A rental firm wants zero-gravity manipulator arms to hire out to electric-car plants: a compressed-air arm on a floor column, with a gripper, so one person can float a power electronics unit on its pallet between conveyor and test rack. Payload is 80 kg on top of the gripper, and moving it up or down shouldn't take more than 50 N. We'd build 120 a year, mid-priced. Hire customers are rough: they'll swing it into its stops at 1 m/s and lean on the handle with 400 N, and the depot wants to change worn parts with ordinary tools.

The pallet's underside has to travel from 0.9 to 1.9 m above the floor at 0.4 m/s, out to 1.9 m from the column's centre, and round and round without winding anything up. Headroom is 4 m. I'd like the operator to steer from the floor throughout. Keep it under 650 kg unloaded, for the depot's stacker. It bolts to eight M20 anchors, at the corners and side middles of a 580 mm square. The unit has two lugs on each end, 220 mm apart, each with a 14 mm hole 40 mm deep. The lug faces are 468 mm apart, the holes sit 100 mm above the pallet's underside, and the lugs mustn't be squeezed.

Sites give us dry air at 6 bar, up to 1,000 normal litres a minute, and no electricity. If the air fails, the load stays up and gripped. Parked, the arm holds against a 100 N push on the load. Set for the wrong weight, it must never run off faster than 1 m/s. Working the gripper takes both hands, to ISO 13851. We're a normal machine builder: fabrication, machining and paint in house, outside firms for castings, forgings, mouldings, plating and sheet work, and the usual pneumatics and bearing stockists.

## Design

**What the arm has to carry**

I estimate 30 kg for the head, 31 kg for the forearm and 77 kg for shaft, handlebar and gripper. With the 80 kg load, 218 kg hangs from the arm's nose. The worst static case is full load at full reach with someone leaning 400 N on the handlebar. That tilts the column with about 6 kNm (4.8 from weight, 0.4 kN × 2.96 m from the lean).

**Layout**

| Choice | Taken | Alternative and why it loses |
|---|---|---|
| Carrying the weight | Cylinder pulling down a 350 mm rear lever | Counterweight: 3.1 kNm needs 316 kg even 1 m behind the pivot. That breaks 650 kg, and it cannot change when the load is released |
| Reach | 1,350 mm lifting arm, then a level 875 mm forearm on a vertical elbow | One long arm reaches only one radius at each height |
| Holding the unit | Pins in the lug holes | Friction pads need 785 N / (2 × 0.3) = 1.3 kN of squeeze on the lugs |
| Air past the slew | Rotary fitting on the axis | A hose loop winds up |

A levelling rod 190 mm above the arm makes a parallelogram, so the head stays upright. The load's moment on the lift pivot is then the same wherever the forearm points.

**Lift and balance**

The nose load gives 218 × 9.81 × 1.35 = 2.9 kNm, and the arm itself about 0.2. A 160 mm bore with a 40 mm rod has 188.5 cm² on its rod side: 11.3 kN and 3.96 kNm at 0.6 MPa. The load needs about 0.47 MPa. A 125 mm bore would give only 2.3 kNm.

The lift is 30° each way, for 350 mm of stroke. The lever pin stands 7 mm above the arm's line. With that, the cylinder's moment follows the cosine of the lift within 1%, so one pressure balances the whole travel. Two regulators hold the empty and loaded pressures.

The arm is 70 mm square tube with a 10 mm wall. With the 400 N lean added, it sees 3.4 kNm / 30 cm³ at the hose hole near the pivot, about 113 MPa. A forearm swung aside and leaned on also twists it with 2.1 kNm, or 29 MPa of shear in the closed section: together 124 of S355's 355 MPa. Fatigue at the hole and the pivot's welds has to be worked out. With the forearm swung aside and the handlebar leaned on, the harder-worked pivot bearing carries about 19 kN against a static rating of 90 kN.

**Axes**

| Axis | Needed | Given |
|---|---|---|
| Lift | 3.1 kNm | 3.96 kNm at 0.6 MPa |
| Slew | by hand; 100 N held when parked | brake 4 kN × 0.4 × 0.187 m = 300 Nm |
| Elbow, ±130° | by hand; 100 N held when parked | brake 4 kN × 0.4 × 0.123 m, about 195 Nm |
| Tool turn | by hand; 100 N held when parked | free, endless; brake still missing |
| Jaw, 100 mm | move the jaw only | 990 N |

Springs close the brakes. Air on two 80 mm pistons opens them with 1.65 kN to spare.

The slew spindle runs in two tapered bearings 193 mm apart and bends at 6 kNm / 47 cm³ = 127 MPa.

**Taking a hard swing**

A loaded forearm at 1 m/s carries about 85 J. The elbow disc has a wide lobe, and each of its ends pushes a collar into a polyurethane spring. Over 15 mm that means about 11 kN (2 × 85 / 0.015). Two 12 mm spring pins carry the blow from disc to forearm, so the disc's screws don't. The lift ends on its cylinder's cushions: 218 kg at 1 m/s brings them about 110 J, which the cylinder's maker has to confirm.

**Gripping without squeezing**

The jaw cylinder bottoms on its own end with the pads still 1 mm off the lugs. Four hardened 10 mm pins carry the load. If only two bear, each bends at 392 N × 24 mm / 98 mm³ = 96 MPa. Their tapered noses find a hole from 5.5 mm aside. The fixed jaw is welded to the frame; the other runs on two ball rails.

**When air or people fail**

- A speed fuse, a lock valve and the filling relay are screwed one into the next at the cylinder's port, with no hose between them to burst.
- Below 0.5 MPa a trip valve vents the controls. The lock valve shuts and the brakes close.
- An end lock holds the shut jaw without air.
- Release with the load in the air only lowers the arm slowly. The jaw opens once a roller valve and the cylinder's pressure both say the load stands.
- The fuse and an excess-flow valve shut at 1,000 Nl/min. That is about 0.6 m/s falling loaded, and 0.85 m/s rising at the empty pressure. Neither slows air already in the cylinder: an empty arm held down at the loaded pressure and let go could pass 1 m/s. That jump has to be worked out, and the cap side's vent throttled if needed.

**Pieces and processes**

At 120 a year, patterns and press tools don't pay, so the structure is cut, turned and welded.

| Pieces | Material | Process and what it asks |
|---|---|---|
| Column, mast, fork, gripper frame | S235 | Laser plate and sawn tube, welded; rail and runner seats milled afterwards |
| Slew barrel and hub, arm, head, forearm, drop shaft | S355 | Turned, sawn and laser-cut; bearing seats at the arm's nose and the elbow finished after welding |
| Slew and elbow spindles, pins | 42CrMo4 | Turned; bearing seats of each spindle in one chucking |
| Pivot housings, spacers, washers, rocker, fingers | C45 | Turned; fingers sawn from bright flat |
| Handlebar blocks and most of its tubes, swivel housing, caps | 6061-T6 | Milled, sawn, turned |
| Control box, valve panel, handlebar pod | DC01 | Laser-cut and folded |
| Fork covers | ABS | Vacuum formed, so the sides lean 3° |
| Finger pads | Acetal | Laser-cut sheet |

Bearings, brakes, rails, valves, rotary union and 22 l tank are bought. The lift cylinder is made to order, because its fork and length suit this arm.

**Air lines**

Supply rises through the hollow slew spindle in a 12 mm tube. Six control lines run as one 12 mm bundle through the arm, elbow spindle and forearm to a six-way rotary union in the drop shaft. Single 4 mm tubes serve handlebar and gripper from there.

**Assembly and service**

The column goes on the anchored floor plate, then the slew unit, preloaded on the bench, then mast, arm, cylinder and levelling rod. The head closes round the arm's nose pin with its near plate; forearm, tool and control box follow. Linings, valves, pads and cylinders come off with hand tools. The slew bearings' nut is reached only with mast and slew unit lifted off. Worn pressed-in bearings must therefore be changed as bolted exchange units: slew unit, pivot housings, arm, elbow and swivel. Only the cylinder's clevis bush, pressed into the mast's lug, is drawn out in place with a bolt and a sleeve.

**Check against the brief**

| Target | Verdict |
|---|---|
| 80 kg | Met: 0.47 of 0.6 MPa |
| 50 N up or down | Geometry costs about 16 N; that leaves 34 N, or 0.07 bar in the cylinder, for seal friction and the relay's error, both to be tested |
| Pallet at 0.9–1.9 m | Met: 0.80–2.15 m |
| 1.9 m reach, endless slew | Met: 2.16 m at the ends of the lift, 2.34 m level |
| 4 m headroom | Met: 3.60 m, arm fully up |
| 0.4 m/s within 1,000 Nl/min | About 670 Nl/min by calculation; to be tested |
| Steer from the floor | Missed above a pallet height of about 1.2 m |
| 650 kg | Estimated 500 to 565 kg; to be weighed |
| Anchors; lugs not squeezed | Met: eight 24 mm holes on the 580 mm square; pads stop 470 mm apart over 468 mm lugs |
| No electricity | Met: all valves and brakes work by air, spring, hand or the load's touch |
| Two-hand grip to ISO 13851 | Valve is type IIIA; the buttons' shrouds stand 296 − 36 = 260 mm clear of each other, the standard's spacing against one hand. A 260 mm pod would leave only 172 mm, so the pod is 350 mm wide and the grips are 410 mm apart. Whether the shrouds keep out an elbow is to be tested |
| Air failure; 1 m/s runaway | Designed for, except the jump of a held-down arm; to be tested |
| 100 N parked | 128 N sideways at the tool axis, if friction is 0.4; to be tested. Up or down, the locked air gives by up to about 50 mm; the firm must be asked if that counts as holding. Missed for an off-centre push, as the tool turn has no brake |
| 1 m/s into stops | To be tested |
| 400 N on handle | About 107 of 240 MPa in the grip tubes if both share it, 214 if one takes it all; a lean on one corner and the clamped joints to be tested |
| Ordinary tools | Met for linings, valves, pads and cylinders; missed for pressed-in bearings, unless the firm agrees to stock exchange units |
| Mid price | Not costed; must be before release |

The handlebar's outer end is 0.7 m above the pallet's underside, so at 1.9 m it is at 2.6 m and needs a platform. Hung 0.7 m lower, it would strike the conveyor. So the grips and their controls must slide down 0.7 m once the pallet is clear of it. They then hang level with the test rack's top, and can reach the control box when the arm is fully up and folded back: both clearances, and their stiffness under the 400 N lean, have to be worked out. A second stop on the column at 1.18 m and a down button under the control box cover an arm out of reach.

Other weak spots: the tool turn has no brake, so an off-centre push spins a parked load. It must get a spring brake of at least 100 N × 0.46 m = 46 Nm, for a push at the pallet's corner; there the slew brake holds 300 / 2.8 = 107 N only if friction is 0.4, so that push has to be tested too. Where the tool brake sits at the swivel, and how its release air passes the elbow, have to be worked out. The head's screwed joint depends on bare, dry faces, with dowels behind it.

The model below still lacks two changes: sliding grips and tool brake. They hold up its release.

design.py (build123d, millimetres) builds the pieces and their assembly, and ends with product, the parts list, where each made piece names the folder of its shop programs. Its other words: bodies: what moves as one, the first standing still; joins: how the copies of a body hold; joints: a tree, each at 0 in the pose drawn; stops: copies that meet at the end of a range; loops: pins that close a linkage; cables: drawn only; order: each copy with the way it comes from, and how far; show: about six seconds of the product at work; stands: false if it is held, hung or bolted down; mounted: what a wall, door or bench holds; carries: the load of its use; yearly: how many are made in a year; spec: the ratings, loads, sizes and flows of such a product; aside: pushed off its place meanwhile; drives: what moves each axis; tools: tool points with their payload. Part 1 of 5:

FILE: design.py
"""Pneumatic zero-gravity manipulator: column, slewing mast, parallelogram, forearm, handlebar and frame gripper."""
from dataclasses import dataclass
from functools import cache
from math import acos, asin, atan2, cos, degrees, hypot, radians, sin, sqrt, tan

from build123d import *


UP, DOWN, FRONT, BACK, NEAR, FAR = (0, 0, 1), (0, 0, -1), (-1, 0, 0), (1, 0, 0), (0, -1, 0), (0, 1, 0)
PITCH = {4: 0.7, 5: 0.8, 6: 1, 8: 1.25, 10: 1.5, 12: 1.75, 14: 2, 16: 2}  # ISO 261, coarse
CLEAR = {4: 4.5, 5: 5.5, 6: 6.6, 8: 9, 10: 11, 12: 13.5, 14: 15.5, 16: 17.5}  # ISO 273, medium
SINK = {4: 8.96, 5: 11.2, 6: 13.44, 8: 17.92, 10: 22.4, 12: 26.88, 16: 33.6}  # ISO 10642 heads
CAP_HEAD = {5: 8.5, 6: 10, 8: 13, 10: 16, 12: 18, 14: 21}  # ISO 4762 heads
KEY = {4: 3, 5: 4, 6: 5, 8: 6, 10: 8, 12: 10, 14: 12, 16: 14}
COUNTERBORE = {6: (11, 6.5), 8: (15, 8.5), 10: (18, 10.5), 12: (20, 12.5)}  # DIN 974
DRILL_POINT = 118


@dataclass(frozen=True)
class Holes:
    """Like holes: where the drill enters, its way, and the depth at full size."""
    spots: list
    along: tuple
    d: float
    depth: float
    kind: str = "drill"  # drill, ream or tap
    blind: bool = False
    sink: float = 0
    counterbore: tuple = (0, 0)
    fine: float = 0

    @property
    def pitch(self):
        return self.fine or PITCH[self.d]

    @property
    def core(self):
        """The drill that goes first."""
        return round(self.d - self.pitch + 0.001, 1) if self.kind == "tap" else round(self.d - (0.1 if self.d < 10 else 0.2), 1) if self.kind == "ream" else self.d

    @property
    def core_depth(self):
        return self.depth + (2 * self.pitch if self.kind == "tap" else 1 if self.kind == "ream" else 0)


@dataclass(frozen=True)
class Steps:
    """A turned piece from z = 0 up: (diameter, length) outside and inside, its lead-in chamfer, and its threads (step, pitch)."""
    outside: list
    inside: list = ()
    chamfer: float = 1
    threads: tuple = ()

    @property
    def length(self):
        return sum(length for _, length in self.outside)


def about(width, middle=0):
    return middle - width / 2, middle + width / 2


def circle_of(count, pitch_d, z=0, first=0):
    return [(pitch_d / 2 * cos(radians(first + 360 * k / count)), pitch_d / 2 * sin(radians(first + 360 * k / count)), z) for k in range(count)]


def square_of(wide, deep, z=0, x=0, y=0):
    return [(x + i * wide / 2, y + j * deep / 2, z) for i in (-1, 1) for j in (-1, 1)]


def tapped(spots, along, size, depth, blind=False, fine=0):
    return Holes(spots, along, size, depth, "tap", blind, fine=fine)


def cleared(spots, along, size, depth):
    return Holes(spots, along, CLEAR[size], depth)


def countersunk(spots, along, size, depth):
    return Holes(spots, along, CLEAR[size], depth, sink=SINK[size])


def counterbored(spots, along, size, depth, sunk=0):
    return Holes(spots, along, CLEAR[size], depth, counterbore=(COUNTERBORE[size][0], sunk or COUNTERBORE[size][1]))


# ---- Pose and ranges
BASE_TURN, LIFT_POSE, ELBOW_POSE, TOOL_POSE = -39, 3.5, 35, -2
LIFT_RANGE = 30
PRESS, SEAT, SLIP, WELD_GAP = 0.02, 0.04, 0.06, 0.4  # interference on a shaft and in a seat; play
CONE_PLAY = 0.02  # the load turns with each spindle, so its cones are a sliding fit, and only the cups are pressed

# ---- Floor plate and column
PLATE_T = 20
FLOOR_W, ANCHOR_PITCH, ANCHOR_D = 640, 580, 24
FOOT_W, FOOT_PITCH = 510, 440
FOOT_VENT_D = 100
COLUMN_D, COLUMN_WALL = 178, 7
FLANGE_D, FLANGE_PCD, RING_T, PILOT_D = 300, 260, 15, 160
SPIGOT_D = PILOT_D - 0.5  # room for the flanges to shrink in welding
COLUMN_FLANGE_Z = 1415
COLUMN_L = COLUMN_FLANGE_Z - 2 * PLATE_T
GUSSET_T, GUSSET_W, GUSSET_H, GUSSET_TOE, GUSSET_TOP, GUSSET_COPE = 15, 170, 300, 95, 40, 22
GUSSET_HOLE, GUSSET_HOLE_D = (82, 95), 76
INLET_Z, INLET_TURN = 1180, 68
G_HALF, G_HALF_PITCH = 20.955, 1.814  # ISO 228 G1/2
FLOOR_TAPS = tapped(square_of(FOOT_PITCH, FOOT_PITCH, PLATE_T), DOWN, 16, PLATE_T)
FOOT_SUNK = 2  # heads below the face
FOOT_SINKS = Holes(FLOOR_TAPS.spots, DOWN, CLEAR[16], PLATE_T, sink=SINK[16] + 2 * FOOT_SUNK)
FOOT_JACKS = tapped(circle_of(4, FOOT_PITCH, PLATE_T), DOWN, 16, PLATE_T)
INLET_TAP = Holes([(COLUMN_D / 2, 0, INLET_Z - 2 * PLATE_T)], FRONT, G_HALF, COLUMN_WALL + 2, "tap", fine=G_HALF_PITCH)
FLANGE_SCREWS = counterbored(circle_of(6, FLANGE_PCD, PLATE_T), DOWN, 12, PLATE_T)
RING_TAPS = tapped(circle_of(6, FLANGE_PCD, RING_T), DOWN, 12, RING_T)

# ---- A1 slew: two tapered roller bearings back to back on a hollow spindle. It turns endlessly, for the air passes a rotary fitting
SLEW_BEARING, SLEW_SEAL = (80, 125, 29), (100, 125, 12)  # 32016 and its lip seal
SLEW_NUT = (80, 105, 18)  # KMK16
BARREL_Z, DISC_Z, DISC_T, DISC_PILOT_D, DISC_PILOT_H = 1340, 1585, 10, 132, 5
RING_Z = COLUMN_FLANGE_Z + PLATE_T
SLEW_SEAT_L = SLEW_BEARING[2] + SLEW_SEAL[2] + 2
BARREL_L = DISC_Z + DISC_PILOT_H - BARREL_Z
BARREL = Steps([(SPIGOT_D, RING_Z + RING_T - BARREL_Z), (COLUMN_D, DISC_Z - RING_Z - RING_T), (DISC_PILOT_D, DISC_PILOT_H)],
               [(SLEW_BEARING[1] - SEAT, SLEW_SEAT_L), (112, BARREL_L - 2 * SLEW_SEAT_L), (SLEW_BEARING[1] - SEAT, SLEW_SEAT_L)])
SLEW_DISC_D, SLEW_DISC_PCD, RIM_PCD, RIM_HOLE_D = 420, 156, 390, 10
BARREL_TAPS = tapped(circle_of(6, SLEW_DISC_PCD, DISC_Z - BARREL_Z), DOWN, 8, 13, blind=True)
SLEW_DISC_SINKS = countersunk(circle_of(6, SLEW_DISC_PCD, DISC_T), DOWN, 8, DISC_T)
GREASE_TAP = tapped([(0, COLUMN_D / 2, 180)], NEAR, 8, 8, blind=True, fine=1)
GREASE_WAY = Holes(GREASE_TAP.spots, NEAR, 4, 35)  # into the room between the bearings
HUB_Z = BARREL_Z + BARREL_L - SLEW_SEAT_L + SLEW_BEARING[2]
DRUM_Z, MAST_FLANGE_Z, HUB_PILOT_H = DISC_Z + DISC_T + 3, 1692, 5
SPINDLE_HEAD_D, SPINDLE_HEAD_H = 96, 15
SPINDLE_SEAT_D, SPINDLE_SEAT_SHORT = 82, 2  # the press seat is a step over thread and journal, which pass the hub freely, and it ends short of the cone
HUB_TOP = MAST_FLANGE_Z + HUB_PILOT_H
HUB = Steps([(SLEW_SEAL[0], DRUM_Z - HUB_Z), (COLUMN_D, MAST_FLANGE_Z - RING_T - DRUM_Z), (SPIGOT_D, RING_T + HUB_PILOT_H)],
            [(SPINDLE_SEAT_D - SEAT, HUB_TOP - HUB_Z - SPINDLE_HEAD_H), (SPINDLE_HEAD_D + 2, SPINDLE_HEAD_H)])
SEAL_SLEEVE = Steps([(SLEW_SEAL[0], 18)], [(SLEW_BEARING[0] + 0.1, 18)])
SEAL_SLEEVE_Z = BARREL_Z + SLEW_SEAT_L - SLEW_BEARING[2] - SEAL_SLEEVE.length
SLEW_SPINDLE_Z, SLEW_BORE = SEAL_SLEEVE_Z - 20, 40
SLEW_SPINDLE = Steps([(SLEW_NUT[0] - CONE_PLAY, 23), (76.5, 5), (SLEW_BEARING[0] - CONE_PLAY, HUB_Z + SPINDLE_SEAT_SHORT - SLEW_SPINDLE_Z - 28),
                      (SPINDLE_SEAT_D + PRESS, HUB_TOP - HUB_Z - SPINDLE_SEAT_SHORT - SPINDLE_HEAD_H), (SPINDLE_HEAD_D, SPINDLE_HEAD_H)],
                     [(SLEW_BORE, HUB_TOP - SLEW_SPINDLE_Z)], 1.5, ((0, 2),))
SPINDLE_CAP_PILOT_H, SPINDLE_CAP_T, SPINDLE_CAP_PCD = 8, 10, 64  # the cap carries the rotary fitting below it and a plain one on top
SPINDLE_CAP = Steps([(SLEW_BORE - 0.2, SPINDLE_CAP_PILOT_H), (80, SPINDLE_CAP_T), (36, 12)])
SPINDLE_CAP_PORT = tapped([(0, 0, SPINDLE_CAP.length)], DOWN, G_HALF, SPINDLE_CAP.length, fine=G_HALF_PITCH)
SPINDLE_CAP_HOLES = cleared(circle_of(3, SPINDLE_CAP_PCD, SPINDLE_CAP_PILOT_H + SPINDLE_CAP_T), DOWN, 6, SPINDLE_CAP_T)
SPINDLE_TAPS = tapped(circle_of(3, SPINDLE_CAP_PCD, SLEW_SPINDLE.length), DOWN, 6, 13, blind=True)
ROTARY_FITTING_L, SUPPLY_FITTING_L = 50, 26

# ---- Brakes: the springs of a guided thruster press a lining on each disc, and air on two pistons of 80 mm lifts it
BRAKE_W, BRAKE_H, BRAKE_PITCH, BRAKE_BORE, BRAKE_ROD = 96, 78, 72, 80, 20
BRAKE_SPRING_N = 4000
BRAKE_STROKE, BRAKE_GAP, YOKE_T, PAD_T, PAD_W, PAD_L = 10, 3, 10, 6, 40, 80
YOKE_L, PAD_X, PAD_PITCH = 104, -12, 50
BRAKE_DROP = BRAKE_H + YOKE_T + PAD_T + BRAKE_GAP
SLEW_BRAKE_R, ELBOW_BRAKE_R = 199, 111
BRAKE_TAPS = tapped(square_of(BRAKE_PITCH, BRAKE_PITCH), DOWN, 8, 17)
YOKE_TAPS = tapped([(PAD_X, s * PAD_PITCH / 2, 0) for s in (-1, 1)], UP, 5, YOKE_T)
PAD_SINKS = Holes([(0, y, 1) for _, y, _ in YOKE_TAPS.spots], UP, CLEAR[5], PAD_T, sink=SINK[5])

# ---- Mast and fork
MAST_WALL, FORK_Z = 5, 2550
MAST_Z = MAST_FLANGE_Z + PLATE_T
MAST_L = FORK_Z - MAST_Z
TAIL_L, TAIL_W = 410, 116
RIB_T, RIB_Y, RIB_END, RIB_H, RIB_TOE, RIB_TOP = 8, 12, 247, 93, 34, 36
MAST_FLANGE_SCREWS = counterbored(circle_of(6, FLANGE_PCD, PLATE_T), DOWN, 12, PLATE_T)
TAIL_BRAKE_SCREWS = counterbored(square_of(BRAKE_PITCH, BRAKE_PITCH, PLATE_T, SLEW_BRAKE_R), DOWN, 8, PLATE_T)
CLEVIS_X, CLEVIS_Z, CLEVIS_PIN_D, LUG_R, LUG_T, BUSH_D = 358, 1746, 30, 30, 40, 38
MAST_HOSE_Z, MAST_BRAKE_Z, MAST_SUPPLY, MAST_OUTLET = 2160, 2075, (2110, 150), (1770, 60)  # height and bearing
EXHAUST = (1800, -54)
G_QUARTER, G_QUARTER_PITCH = 13.157, 1.337  # ISO 228 G1/4
G_THREE_QUARTER = 26.441  # ISO 228 G3/4, with the pitch of G1/2


def mast_hole(z, turn, d, **more):
    c, s = cos(radians(turn)), sin(radians(turn))
    return Holes([(COLUMN_D / 2 * c, COLUMN_D / 2 * s, z - MAST_Z)], (-c, -s, 0), d, MAST_WALL + 3, **more)


GROMMET_D, GROMMET_SPOTS = 25, [(MAST_HOSE_Z, -90), (MAST_BRAKE_Z, -90), MAST_SUPPLY, MAST_OUTLET]
MAST_HOLES = [*[mast_hole(*spot, GROMMET_D) for spot in GROMMET_SPOTS], mast_hole(*EXHAUST, G_QUARTER, kind="tap", fine=G_QUARTER_PITCH)]
SADDLE_W, SADDLE_FACE, SADDLE_EAR, SADDLE_ROOT, SADDLE_PITCH, SADDLE_Z = 240, 100, 20, 55, 210, (2020, 2235)
TANK_SADDLE_Z = (2060, 2330)
SADDLE_SPOTS = [(s * SADDLE_PITCH / 2, SADDLE_FACE, PLATE_T / 2) for s in (-1, 1)]
BOX_SADDLE_TAPS = tapped(SADDLE_SPOTS, NEAR, 8, SADDLE_EAR)
TANK_SADDLE_HOLES = cleared([(x, y - SADDLE_EAR, z) for x, y, z in SADDLE_SPOTS], FAR, 8, SADDLE_EAR)
FILTER_X, FILTER_Y, FILTER_Z, FILTER_W, SHUT_OFF_Y = -155, 45, 2262, 54, 97
FILTER_BAR_T, FILTER_SCREW_Z = 20, 18
FILTER_BAR_TAPS = tapped([(FILTER_X + FILTER_W / 2, y, FILTER_BAR_T / 2) for y in (28, 62)], BACK, 6, 14, blind=True)
FORK_BASE_L, FORK_BASE_W = 230, 240
FORK_WELL_X, FORK_WELL_L, FORK_WELL_W = -20, 110, 60
CHEEK_Z = FORK_Z + PLATE_T
CHEEK_T, FORK_GAP, CHEEK_W, CHEEK_TOP_W, CHEEK_SHOULDER, CHEEK_H = 15, 100, 214, 104, 382, 454
TIE_T, TIE_Z = 10, 3002
PIVOT_X, PIVOT_Z, LINK_GAP = 25, 2695, 190
MAIN_PIN_D, ROD_PIN_D = 40, 25
PIVOT_BEARING = (40, 80, 28)  # sealed spherical roller bearing 22208, static rating 90 kN
UNIT_D, UNIT_PITCH, UNIT_FLANGE_T, UNIT_BOSS_D, UNIT_PILOT_D, UNIT_PILOT_H, UNIT_LIP = 150, 86, 15, 98, 64, 5, 4  # its housing
UNIT_H = UNIT_LIP + PIVOT_BEARING[2]
PIVOT_HOUSING = Steps([(UNIT_PILOT_D - WELD_GAP, UNIT_PILOT_H), (UNIT_D, UNIT_FLANGE_T), (UNIT_BOSS_D, UNIT_H - UNIT_FLANGE_T)],
                      [(54, UNIT_PILOT_H + UNIT_LIP - 2), (72, 2), (PIVOT_BEARING[1] - SEAT, PIVOT_BEARING[2])])
UNIT_HOLES = cleared(square_of(UNIT_PITCH, UNIT_PITCH, UNIT_PILOT_H + UNIT_FLANGE_T), DOWN, 14, UNIT_FLANGE_T)
UNIT_TAPS = tapped(square_of(UNIT_PITCH, UNIT_PITCH, CHEEK_T, PIVOT_X, PIVOT_Z - CHEEK_Z), DOWN, 14, CHEEK_T)
CHEEK_PIN_HOLE = Holes([(PIVOT_X, PIVOT_Z + LINK_GAP - CHEEK_Z, CHEEK_T)], DOWN, ROD_PIN_D, CHEEK_T, "ream")
COVER_DEPTH, COVER_BEVEL, COVER_BROW, COVER_RIM = 67, 18, 17, 1
COVER_T, COVER_GAP = 2.7, 1.2  # 4 mm sheet as it is drawn out, on rubber washers
COVER_DRAFT = 3  # the sides lean to leave the forming tool
COVER_SCREW_Z = (60, 330)
CHEEK_EDGE_TAPS = [tapped([(s * CHEEK_W / 2, z, CHEEK_T / 2) for z in COVER_SCREW_Z], (-s, 0, 0), 5, 11, blind=True) for s in (-1, 1)]

# ---- Lift cylinder, made to order with its own fork and length: only bore 160, rod 40, tie rods, G3/4 ports and M36 x 2 rod thread follow ISO 15552
BORE, PISTON_ROD_D, CAP_W, TIE_ROD_PITCH, TIE_ROD_D = 160, 40, 180, 140, 16
CAP_FROM_PIN, REAR_CAP_H, TUBE_L, HEAD_CAP_H, NOSE_D, NOSE_H = 50, 60, 404, 50, 65, 30
EAR_R, EAR_GAP, EAR_SPAN = 31, 41, 84
EYE = (35, 43, 80, 28)  # ISO 12240-4 series K female rod end: bore, ball width, head, head width
EYE_L, EYE_THREAD, EYE_NUT_H = 125, 36, 18

# ---- Main arm, levelling rod and their pins
ARM_L, LEVER_L, ARM_W, ARM_TAIL = 1350, 350, 70, 255
LEVER_RISE = 7  # the lever's pin stands above the arm's line, so that the balance holds within 1% over the whole lift
ARM_WALL, ARM_R = 10, 12
LEVER_T, LEVER_H, LEVER_START, END_PLATE_T = 15, 72, 135, 6
NOSE_BEARING = (40, 62, 15)  # 32908
NOSE_BOSS_D, COPE_LAND = 76, 18
SHIM_T, FELT_T = 2.5, 3.2  # the shims are chosen to take the bearings' play out
NOSE_BOSS_L = FORK_GAP - 2 * SHIM_T
NOSE_BOSS = Steps([(NOSE_BOSS_D, NOSE_BOSS_L)], [(NOSE_BEARING[1] - SEAT, NOSE_BEARING[2]), (56, NOSE_BOSS_L - 2 * NOSE_BEARING[2]), (NOSE_BEARING[1] - SEAT, NOSE_BEARING[2])])
SLEEVE_D, SLEEVE_L = 60, (FORK_GAP - ARM_W) / 2 - 1  # one on each side, so that the tube keeps its webs
PIVOT_SLEEVE = Steps([(SLEEVE_D, SLEEVE_L)], [(MAIN_PIN_D, SLEEVE_L)])
SLEEVE_SCREW_WAY = Vector(BACK).rotate(Axis.Z, 60)  # the set screws look up, clear of tube and lever plates, and lean past the fork's tie
SLEEVE_TAPS = tapped([tuple(SLEEVE_SCREW_WAY * SLEEVE_D / 2 + Vector(0, 0, SLEEVE_L - 6))], tuple(-SLEEVE_SCREW_WAY), 6, 11)
ARM_HOSE_IN, ARM_HOSE_OUT, SLEEVE_GROMMET_D, SLEEVE_GROMMET_L = -90, 62 - ARM_L, 20, 8
ARM_BOSS_HOLES = [Holes([(x, ARM_W / 2, 0)], NEAR, d, ARM_W) for x, d in ((0, MAIN_PIN_D + 1), (-ARM_L, NOSE_BOSS_D))]
ARM_HOSE_HOLES = [Holes([(ARM_HOSE_IN, 0, -ARM_W / 2)], UP, SLEEVE_GROMMET_D, ARM_WALL), Holes([(ARM_HOSE_OUT, 0, ARM_W / 2)], DOWN, SLEEVE_GROMMET_D, ARM_WALL)]
FORK_W = FORK_GAP + 2 * CHEEK_T
PIN_DRAW = 0.6  # main, lever and rod pins end short, so that their washers clamp what they carry
MAIN_PIN = Steps([(MAIN_PIN_D - 0.03, FORK_W + 2 * UNIT_H - PIN_DRAW)], chamfer=2)
PIVOT_SPACER_L = FORK_W / 2 + UNIT_LIP - ARM_W / 2 - SLEEVE_L  # faced to suit the welded fork
PIVOT_SPACER = Steps([(50, PIVOT_SPACER_L)], [(MAIN_PIN_D + 0.2, PIVOT_SPACER_L)], 0.5)
NOSE_SOCKET = 7
NOSE_PIN = Steps([(MAIN_PIN_D - 0.02, FORK_GAP + 2 * NOSE_SOCKET)])
LEVER_W = ARM_W + 2 * LEVER_T
LEVER_PIN = Steps([(EYE[0] - 0.03, LEVER_W - PIN_DRAW)])
ROD_PIN = Steps([(ROD_PIN_D - 0.03, FORK_W - PIN_DRAW)])
CLEVIS_HEAD_H = 4
CLEVIS_PIN = Steps([(CLEVIS_PIN_D - SLIP, EAR_SPAN), (36, CLEVIS_HEAD_H)])
PIN_TAP_DEPTH = 20
WASHER_T = 7
LEVER_WASHER, ROD_WASHER = Steps([(58, WASHER_T)]), Steps([(48, WASHER_T)])
WASHER_SINK = countersunk([(0, 0, WASHER_T)], DOWN, 10, WASHER_T)
ROD_EYE = (25, 31, 64, 22)  # ISO 12240-4 series K male rod end: bore, ball width, head, head width
ROD_EYE_L, ROD_EYE_THREAD, ROD_EYE_PITCH = 94, 24, 2
LEVER_SPACER_L, ROD_SPACER_L = (ARM_W - EYE[1]) / 2, (FORK_GAP - ROD_EYE[1]) / 2  # faced to suit each welded gap
LEVER_SPACER = Steps([(43, LEVER_SPACER_L)], [(EYE[0] + 0.2, LEVER_SPACER_L)], 0.5)
ROD_SPACER = Steps([(32, ROD_SPACER_L)], [(ROD_PIN_D + 0.2, ROD_SPACER_L)], 0.5)
ROD_D, ROD_WALL, ROD_END_AT, ROD_END_COLLAR, ROD_FLATS, ROD_FLATS_L = 42, 5, 68, 45, 38, 36
ROD_END = Steps([(ROD_D - 2 * ROD_WALL - WELD_GAP, 15), (ROD_D, ROD_END_COLLAR)], [(25, 30), (0, 30)])  # the thread lies clear of the weld
ROD_END_TAP = tapped([(0, 0, ROD_END.length)], DOWN, ROD_EYE_THREAD, ROD_END.inside[1][1], fine=ROD_EYE_PITCH)
ROD_TUBE_L = ARM_L - 2 * (ROD_END_AT + ROD_END_COLLAR)


def pin_taps(pin, size=10):
    return [tapped([(0, 0, 0)], UP, size, PIN_TAP_DEPTH, blind=True), tapped([(0, 0, pin.length)], DOWN, size, PIN_TAP_DEPTH, blind=True)]


# ---- Head: x and z from the arm's front pin
ELBOW_X, HEAD_FRONT, HEAD_BOTTOM, HEAD_BROW, HEAD_EAR_R, HEAD_WAIST_R, HEAD_HEEL = -143, -132, -50, 155, 39, 120, 4
HEAD_RELIEF = [(-94, HEAD_BOTTOM), (-90, -40), (-36, -40), (-16, HEAD_BOTTOM)]
HEAD_EAR_HOLE = Holes([(-47, 187, CHEEK_T)], DOWN, 8, CHEEK_T)
ELBOW_D, ELBOW_H, ELBOW_FOOT, ELBOW_WAIST_D, ELBOW_RIM = 86, 198, 102, 62, 22
BLOCK_FRONT, BLOCK_BACK, BLOCK_H = 22, 62, 194
HEAD_SCREW_D, HEAD_SCREW_X, HEAD_SCREW_Z, HEAD_SCREW_PITCH = 10, -108, -26, 52
HEAD_DOWELS, DOWEL_D, DOWEL_L, DOWEL_SEAT = [(-91, 26), (-91, 130)], 10, 24, 16
BRACE_X, BRACE_SCREW_Z, BRACE_T, BRACE_H = -22, (72, 140), 20, 90
HEAD_SCREWS = [(HEAD_SCREW_X, HEAD_SCREW_Z + k * HEAD_SCREW_PITCH) for k in range(4)]
HEAD_HOSE_HOLE, HEAD_HOSE_D = (-60, 20), 16
ELBOW_LOWER, ELBOW_UPPER, ELBOW_SEAL = (50, 72, 15), (35, 55, 14), (60, 72, 8)  # 32910, 32907 and the lip seal
ELBOW_NUT, ELBOW_TAB_WASHER = (35, 48, 8), (48, 1.2)  # DIN 70852 and DIN 70952
KEYWAY_W, KEYWAY_DEPTH, KEYWAY_L = 6, 3, 10.5  # for a tab washer: L runs to the centre of its round end
LOWER_SEAT, UPPER_SEAT, RELIEF_H = 24, 18, 4
ELBOW_BARREL = Steps([(ELBOW_D, ELBOW_FOOT), (ELBOW_WAIST_D, ELBOW_H - ELBOW_FOOT - ELBOW_RIM), (ELBOW_D, ELBOW_RIM)],
                     [(ELBOW_LOWER[1] - SEAT, LOWER_SEAT), (65, RELIEF_H), (50, ELBOW_H - LOWER_SEAT - RELIEF_H - UPPER_SEAT), (ELBOW_UPPER[1] - SEAT, UPPER_SEAT)], 0.8)
BLOCK_SIDE_TAPS = [tapped([(x - ELBOW_X, s * FORK_GAP / 2, z - HEAD_BOTTOM) for x, z in HEAD_SCREWS], (0, -s, 0), HEAD_SCREW_D, 14, blind=True) for s in (-1, 1)]
BLOCK_DOWELS = [Holes([(x - ELBOW_X, s * FORK_GAP / 2, z - HEAD_BOTTOM) for x, z in HEAD_DOWELS], (0, -s, 0), DOWEL_D - PRESS, DOWEL_SEAT, "ream", True) for s in (-1, 1)]
CAP_D, CAP_T, CAP_PCD, CAP_PILOT_H = ELBOW_D, 6, 72, 3
BARREL_CAP_TAPS = tapped(circle_of(3, CAP_PCD, ELBOW_H), DOWN, 5, 12, blind=True)
ELBOW_BORE = 22
ELBOW_CAP = Steps([(ELBOW_UPPER[1] - 0.2, CAP_PILOT_H), (CAP_D, CAP_T), (57, 16)], [(50, 13), (ELBOW_BORE + 2, CAP_PILOT_H + CAP_T + 3)], 0.8)
CAP_SINKS = countersunk(circle_of(3, CAP_PCD, CAP_PILOT_H + CAP_T), DOWN, 5, CAP_T)
BRACE_TAPS = [tapped([(0, s * FORK_GAP / 2, z - sum(BRACE_SCREW_Z) / 2) for z in BRACE_SCREW_Z], (0, -s, 0), HEAD_SCREW_D, 16, blind=True) for s in (-1, 1)]
ELBOW_DISC_D, ELBOW_TRACK_R, ELBOW_DISC_TOP, ELBOW_PCD = 348, 147, -62, 94
ELBOW_SWING = 130  # each way from straight: the handlebar stays clear of the mast
BRACKET_T, BRACKET_L, BRACKET_W = 15, 166, 100
BRACKET_SCREWS = counterbored(square_of(BRAKE_PITCH, BRAKE_PITCH, BRACKET_T, -ELBOW_BRAKE_R), DOWN, 8, BRACKET_T)
ROOT_D, ROOT_T, ROOT_PILOT_D, ROOT_PILOT_H, ELBOW_FLANGE_T, ELBOW_DISC_BORE = 120, 15, 40, 5, 13, 64
ELBOW_SPINDLE_Z = ELBOW_DISC_TOP - DISC_T - ELBOW_FLANGE_T - ROOT_PILOT_H
LOWER_CONE_Z, UPPER_CUP_Z = HEAD_BOTTOM + LOWER_SEAT - ELBOW_LOWER[2], HEAD_BOTTOM + ELBOW_H - UPPER_SEAT
ELBOW_SPINDLE = Steps([(ROOT_PILOT_D - WELD_GAP, ROOT_PILOT_H), (ROOT_D, ELBOW_FLANGE_T), (ELBOW_DISC_BORE - WELD_GAP, DISC_T), (ELBOW_SEAL[0], LOWER_CONE_Z - ELBOW_DISC_TOP),
                       (ELBOW_LOWER[0] - CONE_PLAY, ELBOW_LOWER[2] + 2), (46, UPPER_CUP_Z - LOWER_CONE_Z - ELBOW_LOWER[2] - 5), (ELBOW_UPPER[0] - CONE_PLAY, 13), (32.5, 4), (ELBOW_NUT[0] - CONE_PLAY, 10)],
                      [(ELBOW_BORE, UPPER_CUP_Z + 24 - ELBOW_SPINDLE_Z)], 1, ((8, 1.5),))
ROOT_SCREWS = [(x, y) for first in (50, 90, 130) for x, y, _ in circle_of(2, ELBOW_PCD, 0, first)]  # three on each side of the forearm
ELBOW_FLANGE_HOLES = cleared([(x, y, ROOT_PILOT_H) for x, y in ROOT_SCREWS], UP, 10, ELBOW_FLANGE_T)
ELBOW_DISC_SINKS = countersunk([(x, y, DISC_T) for x, y in ROOT_SCREWS], DOWN, 10, DISC_T)
DISC_PIN_D, DISC_PIN_L, DISC_PIN_TURN = 12, 30, 25  # two spring pins through disc, flange and root plate take the stop's blow
DISC_PIN_HOLES = Holes(circle_of(2, ELBOW_PCD, DISC_T, DISC_PIN_TURN), DOWN, DISC_PIN_D, DISC_T)
FLANGE_PIN_HOLES = Holes(circle_of(2, ELBOW_PCD, ROOT_PILOT_H, DISC_PIN_TURN), UP, DISC_PIN_D, ELBOW_FLANGE_T)

# ---- Elbow stop, on the head's far side: each end of the disc's lobe pushes a collar along a rod into a polyurethane spring
BUFFER, BUFFER_SQUEEZE = (20.5, 50, 50), 0.5  # bore, outside, length; in 15 mm, at 10.5 kN, one takes up the 85 J of the loaded forearm at 1 m/s
STOP_Y, STOP_Z, STOP_BORE, STOP_FACE_D, STOP_FACE_T, STOP_HUB_L = 181, -30, 20, 90, 20, 10
STOP_COLLAR = Steps([(56, STOP_HUB_L), (STOP_FACE_D, STOP_FACE_T), (56, STOP_HUB_L)], [(STOP_BORE, STOP_FACE_T + 2 * STOP_HUB_L)])
STOP_GAP = STOP_COLLAR.length + 2 * (BUFFER[2] - BUFFER_SQUEEZE)
STOP_EAR_T, STOP_EAR_R, STOP_EAR_RIM = 15, 28, 8  # each ear stands out over the striker's faces, for the fillet welds
STOP_ROD = Steps([(STOP_BORE - 0.2, STOP_GAP + 2 * STOP_EAR_T)])  # it ties the ears together, so that they share the blow
STRIKER_T, STRIKER_Z, STRIKER_ROOT, STRIKER_Y = 20, -14, (-52, 8), (15, 78, 105, 133)  # x of the root's flanks; y of root, neck, and the ears' seats
STOP_REACH = STOP_Y - sqrt((STOP_FACE_D / 2 - STOP_COLLAR.chamfer) ** 2 - (STOP_Z - ELBOW_DISC_TOP) ** 2)
ELBOW_LOBE = 180 - ELBOW_SWING - degrees(atan2(STOP_FACE_T / 2, STOP_REACH))  # half the angle of the disc's wide part


def head_plate_holes(side):
    """Screws from outside, and dowels from inside, of the near (1) or far (-1) plate."""
    outer, inner = (CHEEK_T, 0) if side > 0 else (0, CHEEK_T)
    screws = counterbored([(x, z, outer) for x, z in HEAD_SCREWS + [(BRACE_X, z) for z in BRACE_SCREW_Z]], (0, 0, -side), HEAD_SCREW_D, CHEEK_T)
    pin_screw = countersunk([(0, 0, outer)], (0, 0, -side), 10, CHEEK_T)
    dowels = Holes([(x, z, inner) for x, z in HEAD_DOWELS], (0, 0, side), DOWEL_D + 0.04, DOWEL_L - DOWEL_SEAT + 1, "ream", True)
    pin = Holes([(0, LINK_GAP, inner)], (0, 0, side), ROD_PIN_D, CHEEK_T, "ream")
    return screws, pin_screw, dowels, pin


# ---- Forearm and A4 swivel: z from the forearm's axis
FOREARM_L, FOREARM_D, FOREARM_WALL = 875, 60, 8
FOREARM_PLUG_L, BAR_PLUG_L = 16, 12
CUFF_D, CUFF_L, CUFF_FLAT, CUFF_ROOT, CUFF_TIP, CUFF_SLOT_W = 80, 120, 37, 35, 55, 30
FOREARM_Z = ELBOW_DISC_TOP - DISC_T - ELBOW_FLANGE_T - ROOT_T - CUFF_FLAT
CUFF = Steps([(CUFF_D, CUFF_L)], [(FOREARM_D + WELD_GAP, CUFF_L)])
ROOT_FOOT = CUFF_D / 4  # the root plate straddles the cuff down to here, where a torch reaches its seams
ROOT_H = CUFF_FLAT + ROOT_T - ROOT_FOOT
ROOT = Steps([(ROOT_D, ROOT_H)], [(ROOT_PILOT_D, ROOT_H)])
ROOT_TAPS = tapped([(x, y, ROOT_H) for x, y in ROOT_SCREWS], DOWN, 10, 15, blind=True)
ROOT_PIN_HOLES = Holes(circle_of(2, ELBOW_PCD, ROOT_H, DISC_PIN_TURN), DOWN, DISC_PIN_D, 8, blind=True)
FOREARM_HOLES = [Holes([(0, 0, FOREARM_D / 2)], DOWN, 25, FOREARM_WALL + 5), Holes([(-FOREARM_L, 0, -FOREARM_D / 2)], UP, 25, FOREARM_WALL + 5)]
SWIVEL_D, LID_T, HOUSING_T, SWIVEL_PCD = 190, 12, 33, 160
TOOL_BEARING, TOOL_NUT, TOOL_TAB_WASHER = (40, 68, 15), (40, 58, 9), (62, 1.25)  # 7008, KM8 and MB8
LID_RING_H, HOUSING_BOSS_H, HOUSING_LIP = 13, 15, 5
LID = Steps([(TOOL_BEARING[1] - 0.1, LID_RING_H), (SWIVEL_D, LID_T)], [(64, LID_RING_H), (0, LID_T)], 0.4)
STAY_FLATS = 22
LID_SLOT_W, LID_SLOT_L = STAY_FLATS + 0.4, 16  # for the flats of the union's stay; L between the centres of its ends
LID_TAPS = tapped(circle_of(6, SWIVEL_PCD, LID.length, 30), DOWN, 8, LID_T)
HOUSING = Steps([(86, HOUSING_BOSS_H), (SWIVEL_D, HOUSING_T)], [(61, HOUSING_LIP), (TOOL_BEARING[1], HOUSING_BOSS_H + HOUSING_T - HOUSING_LIP)])
HOUSING_SCREWS = counterbored(circle_of(6, SWIVEL_PCD, HOUSING_BOSS_H, 30), UP, 8, HOUSING_T)
LID_Z = -CUFF_FLAT - LID_T
HOUSING_Z = LID_Z - HOUSING.length
TOOL_BEARING_Z = HOUSING_Z + HOUSING_LIP
DROP_D, COUPLING_Z, COUPLING_W, COUPLING_PILOT_D, COUPLING_PILOT_H = 55, -418, 146, 46, 12
DROP_Z = COUPLING_Z - COUPLING_PILOT_H
DROP_BORE, DROP_WELL_D, DROP_WELL_L, DROP_HOSE_Z = 26, 38, 320, -278  # the well, from below, takes the rotary union
DROP_TOP = TOOL_BEARING_Z + 2 * TOOL_BEARING[2] + 10
DROP_SHAFT = Steps([(COUPLING_PILOT_D - WELD_GAP, COUPLING_PILOT_H), (DROP_D, HOUSING_Z - 2 - COUPLING_Z), (47, HOUSING_LIP + 2), (TOOL_BEARING[0] + PRESS, 2 * TOOL_BEARING[2] - 4), (37.5, 4), (TOOL_NUT[0], 10)],
                   [(DROP_WELL_D, 3), (DROP_BORE, DROP_TOP - DROP_Z - 3)], 1, ((5, 1.5),))
DROP_HOSE_HOLE = Holes([(DROP_D / 2, 0, DROP_HOSE_Z - DROP_Z)], FRONT, SLEEVE_GROMMET_D, 25)
STUD_PITCH, STUD_L = 120, 120
COUPLING_HOLES = cleared(square_of(STUD_PITCH, STUD_PITCH, PLATE_T), DOWN, 12, PLATE_T)

# ---- Rotary union, a bought unit of six ways: its body is screwed into the drop shaft under the collar, and a stay from the lid keeps its rotor from turning
UNION_WAYS, UNION_D, UNION_L, UNION_Z, UNION_PLAY = 6, DROP_WELL_D - 0.2, 84, -242, 0.2
ROTOR_D, ROTOR_H, ROTOR_STEM_D, ROTOR_STEM_L = 28, 14, 20, 70
UNION_PORTS = tapped(circle_of(UNION_WAYS, 18), UP, 5, 6)
ROTOR_PORTS = tapped(circle_of(UNION_WAYS, 17, UNION_L + ROTOR_H), DOWN, 5, 6)
UNION_SCREW_Z, UNION_SUNK = (-210, -170), 2
UNION_TAPS = tapped([(0, UNION_D / 2, z - UNION_Z) for z in UNION_SCREW_Z], NEAR, 5, 7.5)
UNION_SINKS = Holes([(0, DROP_D / 2, z - DROP_Z) for z in UNION_SCREW_Z], NEAR, CLEAR[5], 10, sink=SINK[5] + 2 * UNION_SUNK)
STAY_Z, STAY_CUP_D, STAY_CUP_L, STAY_D, STAY_BORE, STAY_FLATS_L = UNION_Z + UNION_L + 1, 36, 44, 24, 18, 6
STAY_L = LID_Z - UNION_PLAY + STAY_FLATS_L - STAY_Z
STAY = Steps([(STAY_CUP_D, STAY_CUP_L), (STAY_D, STAY_L - STAY_CUP_L)], [(ROTOR_D, STAY_CUP_L - 6), (STAY_BORE, STAY_L - STAY_CUP_L + 6)], 0.5)
STAY_TAP = tapped([(STAY_CUP_D / 2, 0, ROTOR_H / 2)], FRONT, 4, 5)
FITTING_L = 15

# ---- Handlebar: x along its long tubes, from the inner cross tube
COLLAR_D, COLLAR_H, COLLAR_Z, COLLAR_SLIT, COLLAR_SCREW_Y, COLLAR_SCREW_Z, COLLAR_GRIP = 100, 66, -224, 1, 35, (12, 54), 14
BAR_X, BAR_Z, BAR_TILT, BAR_L, BAR_W, BAR_D, BAR_WALL = 68, 27, 18, 575, 410, 28, 5
BAR_BORE, BAR_SLIT = BAR_D + 0.05, 1.5
SPRING_PIN_D, SPRING_PIN_L = 8, 45  # each clamp on a cross tube is keyed by a spring pin
COLLAR_LUG_W, COLLAR_LUG_END = 44, BAR_X + 32
COLLAR_SPOTS = [(s * COLLAR_SCREW_Y, z) for s in (-1, 1) for z in COLLAR_SCREW_Z]
COLLAR_TAPS = tapped([(COLLAR_SLIT, y, z) for y, z in COLLAR_SPOTS], BACK, 8, 16, blind=True)
COLLAR_SCREWS = counterbored([(-COLLAR_D / 2, y, z) for y, z in COLLAR_SPOTS], BACK, 8, COLLAR_D / 2, COLLAR_D / 2 - COLLAR_GRIP)
AXLE_SCREW_X, AXLE_SCREW_Y = BAR_X + 22, (-11, 11)
AXLE_SCREWS = counterbored([(AXLE_SCREW_X, y, COLLAR_H) for y in AXLE_SCREW_Y], DOWN, 8, COLLAR_H - BAR_Z)
AXLE_TAPS = tapped([(AXLE_SCREW_X, y, 0) for y in AXLE_SCREW_Y], UP, 8, BAR_Z - BAR_SLIT / 2)
COLLAR_PINS = Holes([(BAR_X, y, COLLAR_H) for y in AXLE_SCREW_Y], DOWN, SPRING_PIN_D, COLLAR_H)
CORNER_BACK, CORNER_L, CORNER_H, CORNER_W, CORNER_NECK, CORNER_STEP, CORNER_SOCKET = 28, 108, 46, 40, 38, 54, 28
CORNER_SCREW_X = (21, 42)  # between the two tubes, and through the grip tube
CORNER_SINKS = countersunk([(x, -CORNER_H / 2, CORNER_W / 2) for x in CORNER_SCREW_X], FAR, 8, CORNER_H / 2)
CORNER_TAPS = tapped([(x, CORNER_H / 2, CORNER_W / 2) for x in CORNER_SCREW_X], NEAR, 8, (CORNER_H - BAR_SLIT) / 2)
CORNER_PIN = Holes([(0, -CORNER_H / 2, CORNER_W / 2)], FAR, SPRING_PIN_D, CORNER_H)
AXLE_L, GRIP_TUBE_L, COLLAR_WAY = BAR_W + CORNER_W, BAR_L - 2 * CORNER_SOCKET, Vector(NEAR).rotate(Axis.Z, BAR_TILT)
CROSS_HOLES = Holes([(0, -BAR_D / 2, z) for z in about(BAR_W, AXLE_L / 2)], FAR, SPRING_PIN_D, BAR_D)
AXLE_HOLES = Holes([tuple(Vector(0, 0, AXLE_L / 2 + y) - COLLAR_WAY * BAR_D / 2) for y in AXLE_SCREW_Y], tuple(COLLAR_WAY), SPRING_PIN_D, BAR_D)
GRIP_TUBE_HOLES = cleared([(0, -BAR_D / 2, z) for z in about(BAR_L - 2 * CORNER_SCREW_X[1], GRIP_TUBE_L / 2)], FAR, 8, BAR_D)
POD_X, POD_L, POD_W, POD_H, POD_TOP, POD_T = 340, 220, 350, 69, -22, 2
CLAMP_X, CLAMP_D, CLAMP_T, CLAMP_REACH, CLAMP_SCREW = (262, 432), 38, 15, 28, 20
STRAP_T, STRAP_W, PILLAR_Y = 3, 20, 119
CLAMP_TAP = tapped([(CLAMP_SCREW, -CLAMP_D / 2, CLAMP_T / 2)], FAR, 5, 8, blind=True)
CLAMP_SET_TAP = tapped([(0, CLAMP_D / 2, CLAMP_T / 2)], NEAR, 5, 7)
STRAP_SPOTS = [(0, s * y) for s in (-1, 1) for y in (PILLAR_Y, BAR_W / 2 - CLAMP_SCREW)]
PILLARS = [(x - POD_X, s * PILLAR_Y) for x in CLAMP_X for s in (-1, 1)]
BUTTON_Y, BUTTON_D, BUTTON_DROP = (-148, -48, 0, 48, 148), 22, 35  # left hand, jaw selector, stop, brake, right hand; the hands' shrouds stand 260 clear of each other
BULKHEAD_Y, BULKHEAD_D, BULKHEAD_DROP = (-80, 0, 80), 20, 46
GLAND_WAYS = square_of(5.6, 5.6)  # one for each 4 mm tube; a spare one is plugged
VALVE_SCREW_INSET = 8
POD_VALVES = {  # width, depth, length, and x and y of each under the lid
    "Two-hand valve": (44, 22, 90, [(-10, -30)]),
    "Pod distributor": (20, 18, 72, [(-10, 75)]),
}
POD_VALVE_SCREWS = [(x, y + s * (h / 2 - VALVE_SCREW_INSET)) for _, _, h, spots in POD_VALVES.values() for x, y in spots for s in (-1, 1)]

# ---- Gripper: z from its top
GRIPPER_Z, FRAME_L, FRAME_W, FRAME_TOP_T, FRAME_BAR_H, FRAME_BAR_T, FRAME_T = -510, 464, 290, 12, 40, 15, 8
BED_T, BED_CUT = 10, 2  # the plates that carry rails and runners, and how deep their seats are milled after welding
FRAME_H = FRAME_TOP_T + FRAME_BAR_H + BED_T
FRAME_HOLE_X, FRAME_HOLE_D = 128, 70
TOOL_FLANGE_D, TOOL_FLANGE_T, TOOL_PCD, TOOL_PILOT_D, TOOL_PILOT_H = 140, 13, 110, 40, 4
ROCKER_H, ROCKER_BORE = COUPLING_Z - PLATE_T - GRIPPER_Z, 24
ROCKER = Steps([(TOOL_PILOT_D - WELD_GAP, TOOL_PILOT_H), (TOOL_FLANGE_D, TOOL_FLANGE_T), (64, ROCKER_H - TOOL_FLANGE_T - 6), (56, 6)], [(ROCKER_BORE, TOOL_PILOT_H + ROCKER_H)])
ROCKER_HOLES = cleared(circle_of(6, TOOL_PCD, TOOL_PILOT_H), UP, 10, TOOL_FLANGE_T)
FRAME_TOOL_TAPS = tapped(circle_of(6, TOOL_PCD, FRAME_TOP_T), DOWN, 10, FRAME_TOP_T)
FRAME_STUD_TAPS = tapped(square_of(STUD_PITCH, STUD_PITCH, FRAME_TOP_T), DOWN, 12, FRAME_TOP_T)
FRAME_WINDOW = (220, 130)
RAIL_X, RAIL_Y, RAIL_L, RAIL_W, RAIL_H, RAIL_PITCH = -90, 105, 280, 23, 22, 60  # size 25 profile rail
RUNNER_X, RUNNER_L, RUNNER_W, RUNNER_H, RUNNER_HOLES = -40, 104, 48, 40, (50, 35)
RAIL_SPOTS = [(k * RAIL_PITCH, 0, 0) for k in range(-2, 3)]
RAIL_SCREWS = counterbored([(x, 0, RAIL_H) for x, _, _ in RAIL_SPOTS], DOWN, 6, RAIL_H, 9)
FRAME_RAIL_TAPS = tapped([(RAIL_X + x, s * RAIL_Y, BED_CUT) for s in (-1, 1) for x, _, _ in RAIL_SPOTS], UP, 6, BED_T - BED_CUT)
RAIL_SEAT_W = 26
RAIL_SEAT_X, RAIL_SEAT_Y = (-FRAME_L / 2, RAIL_X + RAIL_L / 2), ((RAIL_SEAT_W - RAIL_W) / 2 - RAIL_Y, RAIL_Y)  # the near rail lies against its seat's edge
FRAME_FIXTURE_HOLES = cleared(square_of(360, 120, BED_T), DOWN, 8, BED_T)
RUNNER_TAPS = tapped(square_of(*RUNNER_HOLES, RUNNER_H), DOWN, 6, 8)
JAW_T, JAW_BOTTOM, JAW_X, JAW_TRAVEL = 10, -440, -304, 100
RAIL_Z = BED_CUT - FRAME_H
JAW_TOP = RAIL_Z - RUNNER_H + BED_CUT
JAW_WINDOW, JAW_WINDOW_Z, JAW_SLOT, JAW_SLOT_Y, JAW_SLOT_Z = (100, 125), -258, (36, 24), 102, (-182, -252)
STRIP_L, STRIP_W, STRIP_HOLE_X, STRIP_HOLE_D = 298, 80, 42, 24
STRIP_SEAT_X = RUNNER_X - JAW_X - RUNNER_L / 2 - 2
STRIP_HOLES = cleared(square_of(*RUNNER_HOLES, 0, RUNNER_X - JAW_X), UP, 6, BED_T)
SLIDING_BRACE = [(0, 0), (STRIP_L, 0), (STRIP_L, -24), (10, -180), (0, -180)]
SLIDING_WINDOW = [(37, -32), (188, -32), (188, -48), (50, -122), (37, -122)]
FIXED_BRACE = [(0, 0), (-182, 0), (-20, -266), (0, -266)]
FIXED_WINDOW = [(-29, -32), (-124, -32), (-46, -168), (-29, -168)]
FINGER_Y, FINGER_T, FINGER_W, FINGER_H, FINGER_Z, FINGER_PIN_D, FINGER_PIN_Z, FINGER_SCREW_Z = 110, 25, 36, 100, -490, 10, 20, (64, 88)
FINGER_PIN_L, FINGER_NOSE_L, FINGER_NOSE_D, LUG_HOLE_D = 60, 15, 3, 14  # the nose finds the load's hole from 5.5 aside
FINGER_PAD_T, FINGER_PAD_H, FINGER_PAD_SCREW_Z = 3, 52, 42
LUG_PLAY = 1  # the pads stand so far off the lugs, so the load hangs on the pins alone and is never squeezed
FINGER_TAPS = tapped([(0, 0, z) for z in FINGER_SCREW_Z], BACK, 8, 14, blind=True)

FINGER_PIN_HOLE = Holes([(FINGER_T, 0, FINGER_PIN_Z)], FRONT, FINGER_PIN_D - PRESS, FINGER_T, "ream")
FINGER_PAD_TAP = tapped([(FINGER_T, 0, FINGER_PAD_SCREW_Z)], FRONT, 4, 8, blind=True)
FINGER_PAD_SINK = countersunk([(0, FINGER_PAD_SCREW_Z, FINGER_PAD_T)], DOWN, 4, FINGER_PAD_T)
JAW_SINKS = countersunk([(s * FINGER_Y, FINGER_Z + z, JAW_T) for s in (-1, 1) for z in FINGER_SCREW_Z], DOWN, 8, JAW_T)
GRIP_X, GRIP_Z, GRIP_W, GRIP_L, GRIP_PITCH, GRIP_BORE, GRIP_ROD = -130, -150, 64, 206, 46.5, 50, 20  # ISO 15552, bore 50
GRIP_SPIGOT_D, GRIP_SPIGOT_L = 40, 28  # the jaw is shut when the piston is home, where the cylinder's end lock catches it
JAW_ROD_SINK = countersunk([(0, GRIP_Z, JAW_T)], DOWN, 10, JAW_T)
FLOAT_L = 42  # a floating joint lies between rod and jaw
HANGER_W, HANGER_FOOT = 84, 38
HANGER_HOLES = cleared(square_of(GRIP_PITCH, GRIP_PITCH, JAW_T, 0, GRIP_Z), DOWN, 8, JAW_T)
GRIP_TAPS = tapped(square_of(GRIP_PITCH, GRIP_PITCH), DOWN, 8, 18)
SENSOR_Y, FIXED_SENSOR_Y, SENSOR_Z, SENSOR_W, SENSOR_H, SENSOR_T = 120, 31, -345, 62, 44, 20  # a plunger valve on each jaw
SENSOR_TAPS = tapped([(0, 8, z) for z in about(26)], BACK, 5, 12)
SET_DOWN_Y, SET_DOWN_REACH = 75, 57  # a roller valve on the fixed jaw, over the load's lid
SET_DOWN_TAPS = tapped([(0, y, 20) for y in about(24)], BACK, 6, 15)
SET_DOWN_SLOT, SLOT_WASHER = (20, 10), (6.4, 17, 3)  # the valve is set to the lid, 7 up or down, in two slots

# ---- The load, in the gripper's frame: a power electronics unit on its pallet
LOAD_X, LOAD_W, LOAD_Z, LOAD_LID_T, LOAD_COVER_H = (-232, 180), 400, (-498, -368), 16, 80
PALLET_X, PALLET_Y, PALLET_W, PALLET_TOP, PALLET_T, PALLET_GAP, SKID_T = -45, -15, 580, -520, 20, 14, 18
LOAD_TOP = LOAD_Z[1] + LOAD_LID_T
SENSOR_SINKS = countersunk([(-SENSOR_Y - y, SENSOR_Z + z, JAW_T) for _, y, z in SENSOR_TAPS.spots], DOWN, 5, JAW_T)
FIXED_SENSOR_SINKS = countersunk([(FIXED_SENSOR_Y - y, SENSOR_Z + z, JAW_T) for _, y, z in SENSOR_TAPS.spots], DOWN, 5, JAW_T)

# ---- Tank and control box
TANK_D, TANK_Y, TANK_Z, TANK_L, TANK_DOME, TANK_WALL, TANK_FOOT_T = 250, 245, 1950, 405, 45, 2.5, 12
RELIEF_TAP = Holes([(0, TANK_D / 2 + 12, TANK_L - 30)], NEAR, G_QUARTER, 16, "tap", fine=G_QUARTER_PITCH)
BOX_W, BOX_H, BOX_DEPTH, BOX_Z, SHEET_T, SHEET_R = 420, 500, 210, 2162, 2, 2
BOX_TOP_HOLES = [(-115, 65, 45), (-37, 78, 22), (0, 148, 42), (97, 76, 24), (165, 76, 24), (96, 167, 12)]  # vents and spare entries: x, from the back, diameter
PANEL_H, PANEL_LEG, PANEL_GAP, THUMB_Y, THUMB_PITCH = 360, 80, 15, 80, 320
PANEL_BACK = SHEET_T + PANEL_GAP
PANEL_FACE = PANEL_BACK + SHEET_T
SHEET_PLAY = 0.5
STUD_Y, STUD_DROP, NOTCH_W = 55, 5, 7  # the cover hangs by two self-clinching studs in notches of the panel while its screws are out
VALVES = {  # width, depth, height, and x and z of each on the panel
    "Air manifold": (44, 45, 110, [(-150, 2130)]),
    "Trip valve": (36, 45, 70, [(-65, 2290)]),
    "Control manifold": (30, 30, 80, [(-58, 2180)]),
    "Tube connector": (44, 30, 90, [(20, 2280)]),
    "Load valve": (36, 45, 80, [(70, 2160)]),
    "Grip delay valve": (30, 30, 50, [(-150, 2312)]),
    "Pilot valve": (36, 45, 70, [(-58, 2075), (90, 2295), (158, 2302)]),
    "Shuttle valve": (30, 30, 50, [(62, 2070), (-150, 2030)]),
    "Inhibit valve": (36, 45, 70, [(128, 2082)]),
    "Run valve": (36, 45, 70, [(155, 2215)]),
}
VALVE_EAR, VALVE_FOOT_T, VALVE_NUT_HOLE = 14, 5, 6.4  # each is screwed on from the front, and has all its ports there
VALVE_SCREWS = [(x + s * (w + VALVE_EAR) / 2, z) for w, _, _, spots in VALVES.values() for x, z in spots for s in (-1, 1)]
BOX_FLOOR = BOX_Z - BOX_H / 2 + SHEET_T
KNOB_VALVES = {"Balance regulator": (50, 50, 50, 36, (-110, -35)), "Speed valve": (30, 30, 50, 16, (60,))}  # width, depth, height, neck, and x of each
KNOB_Y, BONNET_H, NECK_L = 65, 30, 12  # they stand on the box's bottom, with their knobs under it
GAUGE_X, GAUGE_Y, GAUGE_UP, GAUGE_D = 180, (172, 122), 38, 40  # the gauges look out through the cover's right side
GAUGE_TAPS = tapped([(x, 0, 0) for x in (-16, 12)], UP, 5, 10)
EXHAUST_HOLE, DOWN_BUTTON = (15, 40), (-175, 120)  # x, from the back
BOX_FLOOR_HOLES = [*[(x, KNOB_Y, neck + 0.4) for *_, neck, places in KNOB_VALVES.values() for x in places],
                   *[(GAUGE_X + x, back, CLEAR[5]) for back in GAUGE_Y for x, _, _ in GAUGE_TAPS.spots], (*EXHAUST_HOLE, SLEEVE_GROMMET_D), (*DOWN_BUTTON, BUTTON_D + 0.4)]
BACK_PORTS = [(FILTER_X, FILTER_Z), (0, MAST_HOSE_Z), (0, MAST_BRAKE_Z), (170, 2130), (155, 2030)]  # for tubes from the filter, arm, brakes, cylinder and tank
BACK_PORT_D, BACK_PORT_L = 25, PANEL_FACE + 2
BOX_SCREWS = [(s * SADDLE_PITCH / 2, z) for s in (-1, 1) for z in SADDLE_Z]


# ======== Features that many pieces share

CUT = Mode.SUBTRACT
BASE = (Align.CENTER, Align.CENTER, Align.MIN)
HUNG = (Align.CENTER, Align.CENTER, Align.MAX)


def facing(origin, way):
    return Plane(origin=origin, z_dir=way).location


def post(d, length, origin=(0, 0, 0), way=UP, mode=Mode.ADD):
    with Locations(facing(origin, way)):
        Cylinder(d / 2, length, align=BASE, mode=mode)


def slab(x, y, z, mode=Mode.ADD, r=0):
    """A block between two values on each axis, with its upright edges rounded by r."""
    with BuildSketch(Plane((sum(x) / 2, sum(y) / 2, min(z)))) as plan:
        RectangleRounded(abs(x[1] - x[0]), abs(y[1] - y[0]), r) if r else Rectangle(abs(x[1] - x[0]), abs(y[1] - y[0]))
    extrude(plan.sketch, abs(z[1] - z[0]), mode=mode)


def hexagon(flats, z, length, mode=Mode.ADD, x=0):
    with BuildSketch(Plane((x, 0, z))) as plan:
        RegularPolygon(flats / 2, 6, major_radius=False)
    extrude(plan.sketch, length, mode=mode)


def spin(points, mode=Mode.ADD):
    """Revolves a half section of (radius, z) about Z."""
    with BuildSketch(Plane.XZ) as half:
        Polygon(*points, align=None)
    revolve(half.sketch, Axis.Z, mode=mode)


def drill(*groups):
    for h in groups:
        with Locations(*[facing(spot, -Vector(h.along)) for spot in h.spots]):
            Cylinder(h.d / 2, h.depth, align=HUNG, mode=CUT)
            if h.blind:
                Cylinder(h.core / 2, h.core_depth, align=HUNG, mode=CUT)
                with Locations((0, 0, -h.core_depth)):
                    Cone(0, h.core / 2, h.core / 2 / tan(radians(DRILL_POINT / 2)), align=HUNG, mode=CUT)
            if h.sink:
                Cone(0, h.sink / 2, h.sink / 2, align=HUNG, mode=CUT)
            if h.counterbore[0]:
                Cylinder(h.counterbore[0] / 2, h.counterbore[1], align=HUNG, mode=CUT)


def is_relief(steps, k):
    """A groove between two larger diameters: a waist, or where a thread runs out."""
    return 0 < k < len(steps) - 1 and steps[k - 1][0] > steps[k][0] < steps[k + 1][0]


def contour(steps, chamfer, inside=False):
    """(radius, z) along a stepped outside or bore, with a lead-in on each edge that stands out."""
    points, z, sign = [], 0, -1 if inside else 1
    for k, (d, length) in enumerate(steps):
        ends = []
        for j in (k - 1, k + 1):
            if not 0 <= j < len(steps):
                ends.append(chamfer if d else 0)
            else:
                drop = sign * (d - steps[j][0]) / 2
                ends.append(min(chamfer, drop / 2) if d and drop >= 0.6 and not (is_relief(steps, j) and not inside) else 0)
        first, last = ends
        points += [(d / 2 - sign * first, z), (d / 2, z + first)] if first else [(d / 2, z)]
        z += length
        points += [(d / 2, z - last), (d / 2 - sign * last, z)] if last else [(d / 2, z)]
    return points


def turn(piece):
    bore = contour(piece.inside, piece.chamfer, True) if piece.inside else [(0, 0), (0, piece.length)]
    bore = bore[:-1] if len(bore) > 2 and bore[-2][0] == 0 and bore[-3][0] == 0 else bore
    spin(contour(piece.outside, piece.chamfer) + bore[::-1])


def keyway(piece, d):
    """On the +x side of a shaft's top end."""
    with BuildSketch(Plane.YZ.offset(d / 2 - KEYWAY_DEPTH)) as slot:
        with Locations((0, piece.length)):
            SlotCenterToCenter(2 * KEYWAY_L, KEYWAY_W, rotation=90)
    extrude(slot.sketch, 2 * KEYWAY_DEPTH, mode=CUT)


def channel(width, leg, length):
    """A sheet U along X, standing on z = 0, of that outside width and height."""
    with BuildSketch(Plane.YZ) as section:
        RectangleRounded(width, 2 * leg, SHEET_R + SHEET_T, align=(Align.CENTER, Align.MIN))
        with Locations((0, SHEET_T)):
            RectangleRounded(width - 2 * SHEET_T, 2 * leg, SHEET_R, align=(Align.CENTER, Align.MIN), mode=CUT)
        with Locations((0, leg)):
            Rectangle(2 * width, 2 * leg, align=(Align.CENTER, Align.MIN), mode=CUT)
    extrude(section.sketch, length / 2, both=True)


def tube(d, wall, length, origin=(0, 0, 0), way=UP):
    post(d, length, origin, way)
    post(d - 2 * wall, length, origin, way, CUT)


# ======== Column

@cache
def make_floor_plate():
    with BuildPart() as part:
        with BuildSketch():
            RectangleRounded(FLOOR_W, FLOOR_W, 4)
            with Locations(*square_of(ANCHOR_PITCH, ANCHOR_PITCH), *circle_of(4, ANCHOR_PITCH)):
                Circle(ANCHOR_D / 2, mode=CUT)
        extrude(amount=PLATE_T)
        drill(FLOOR_TAPS)
    return part.part
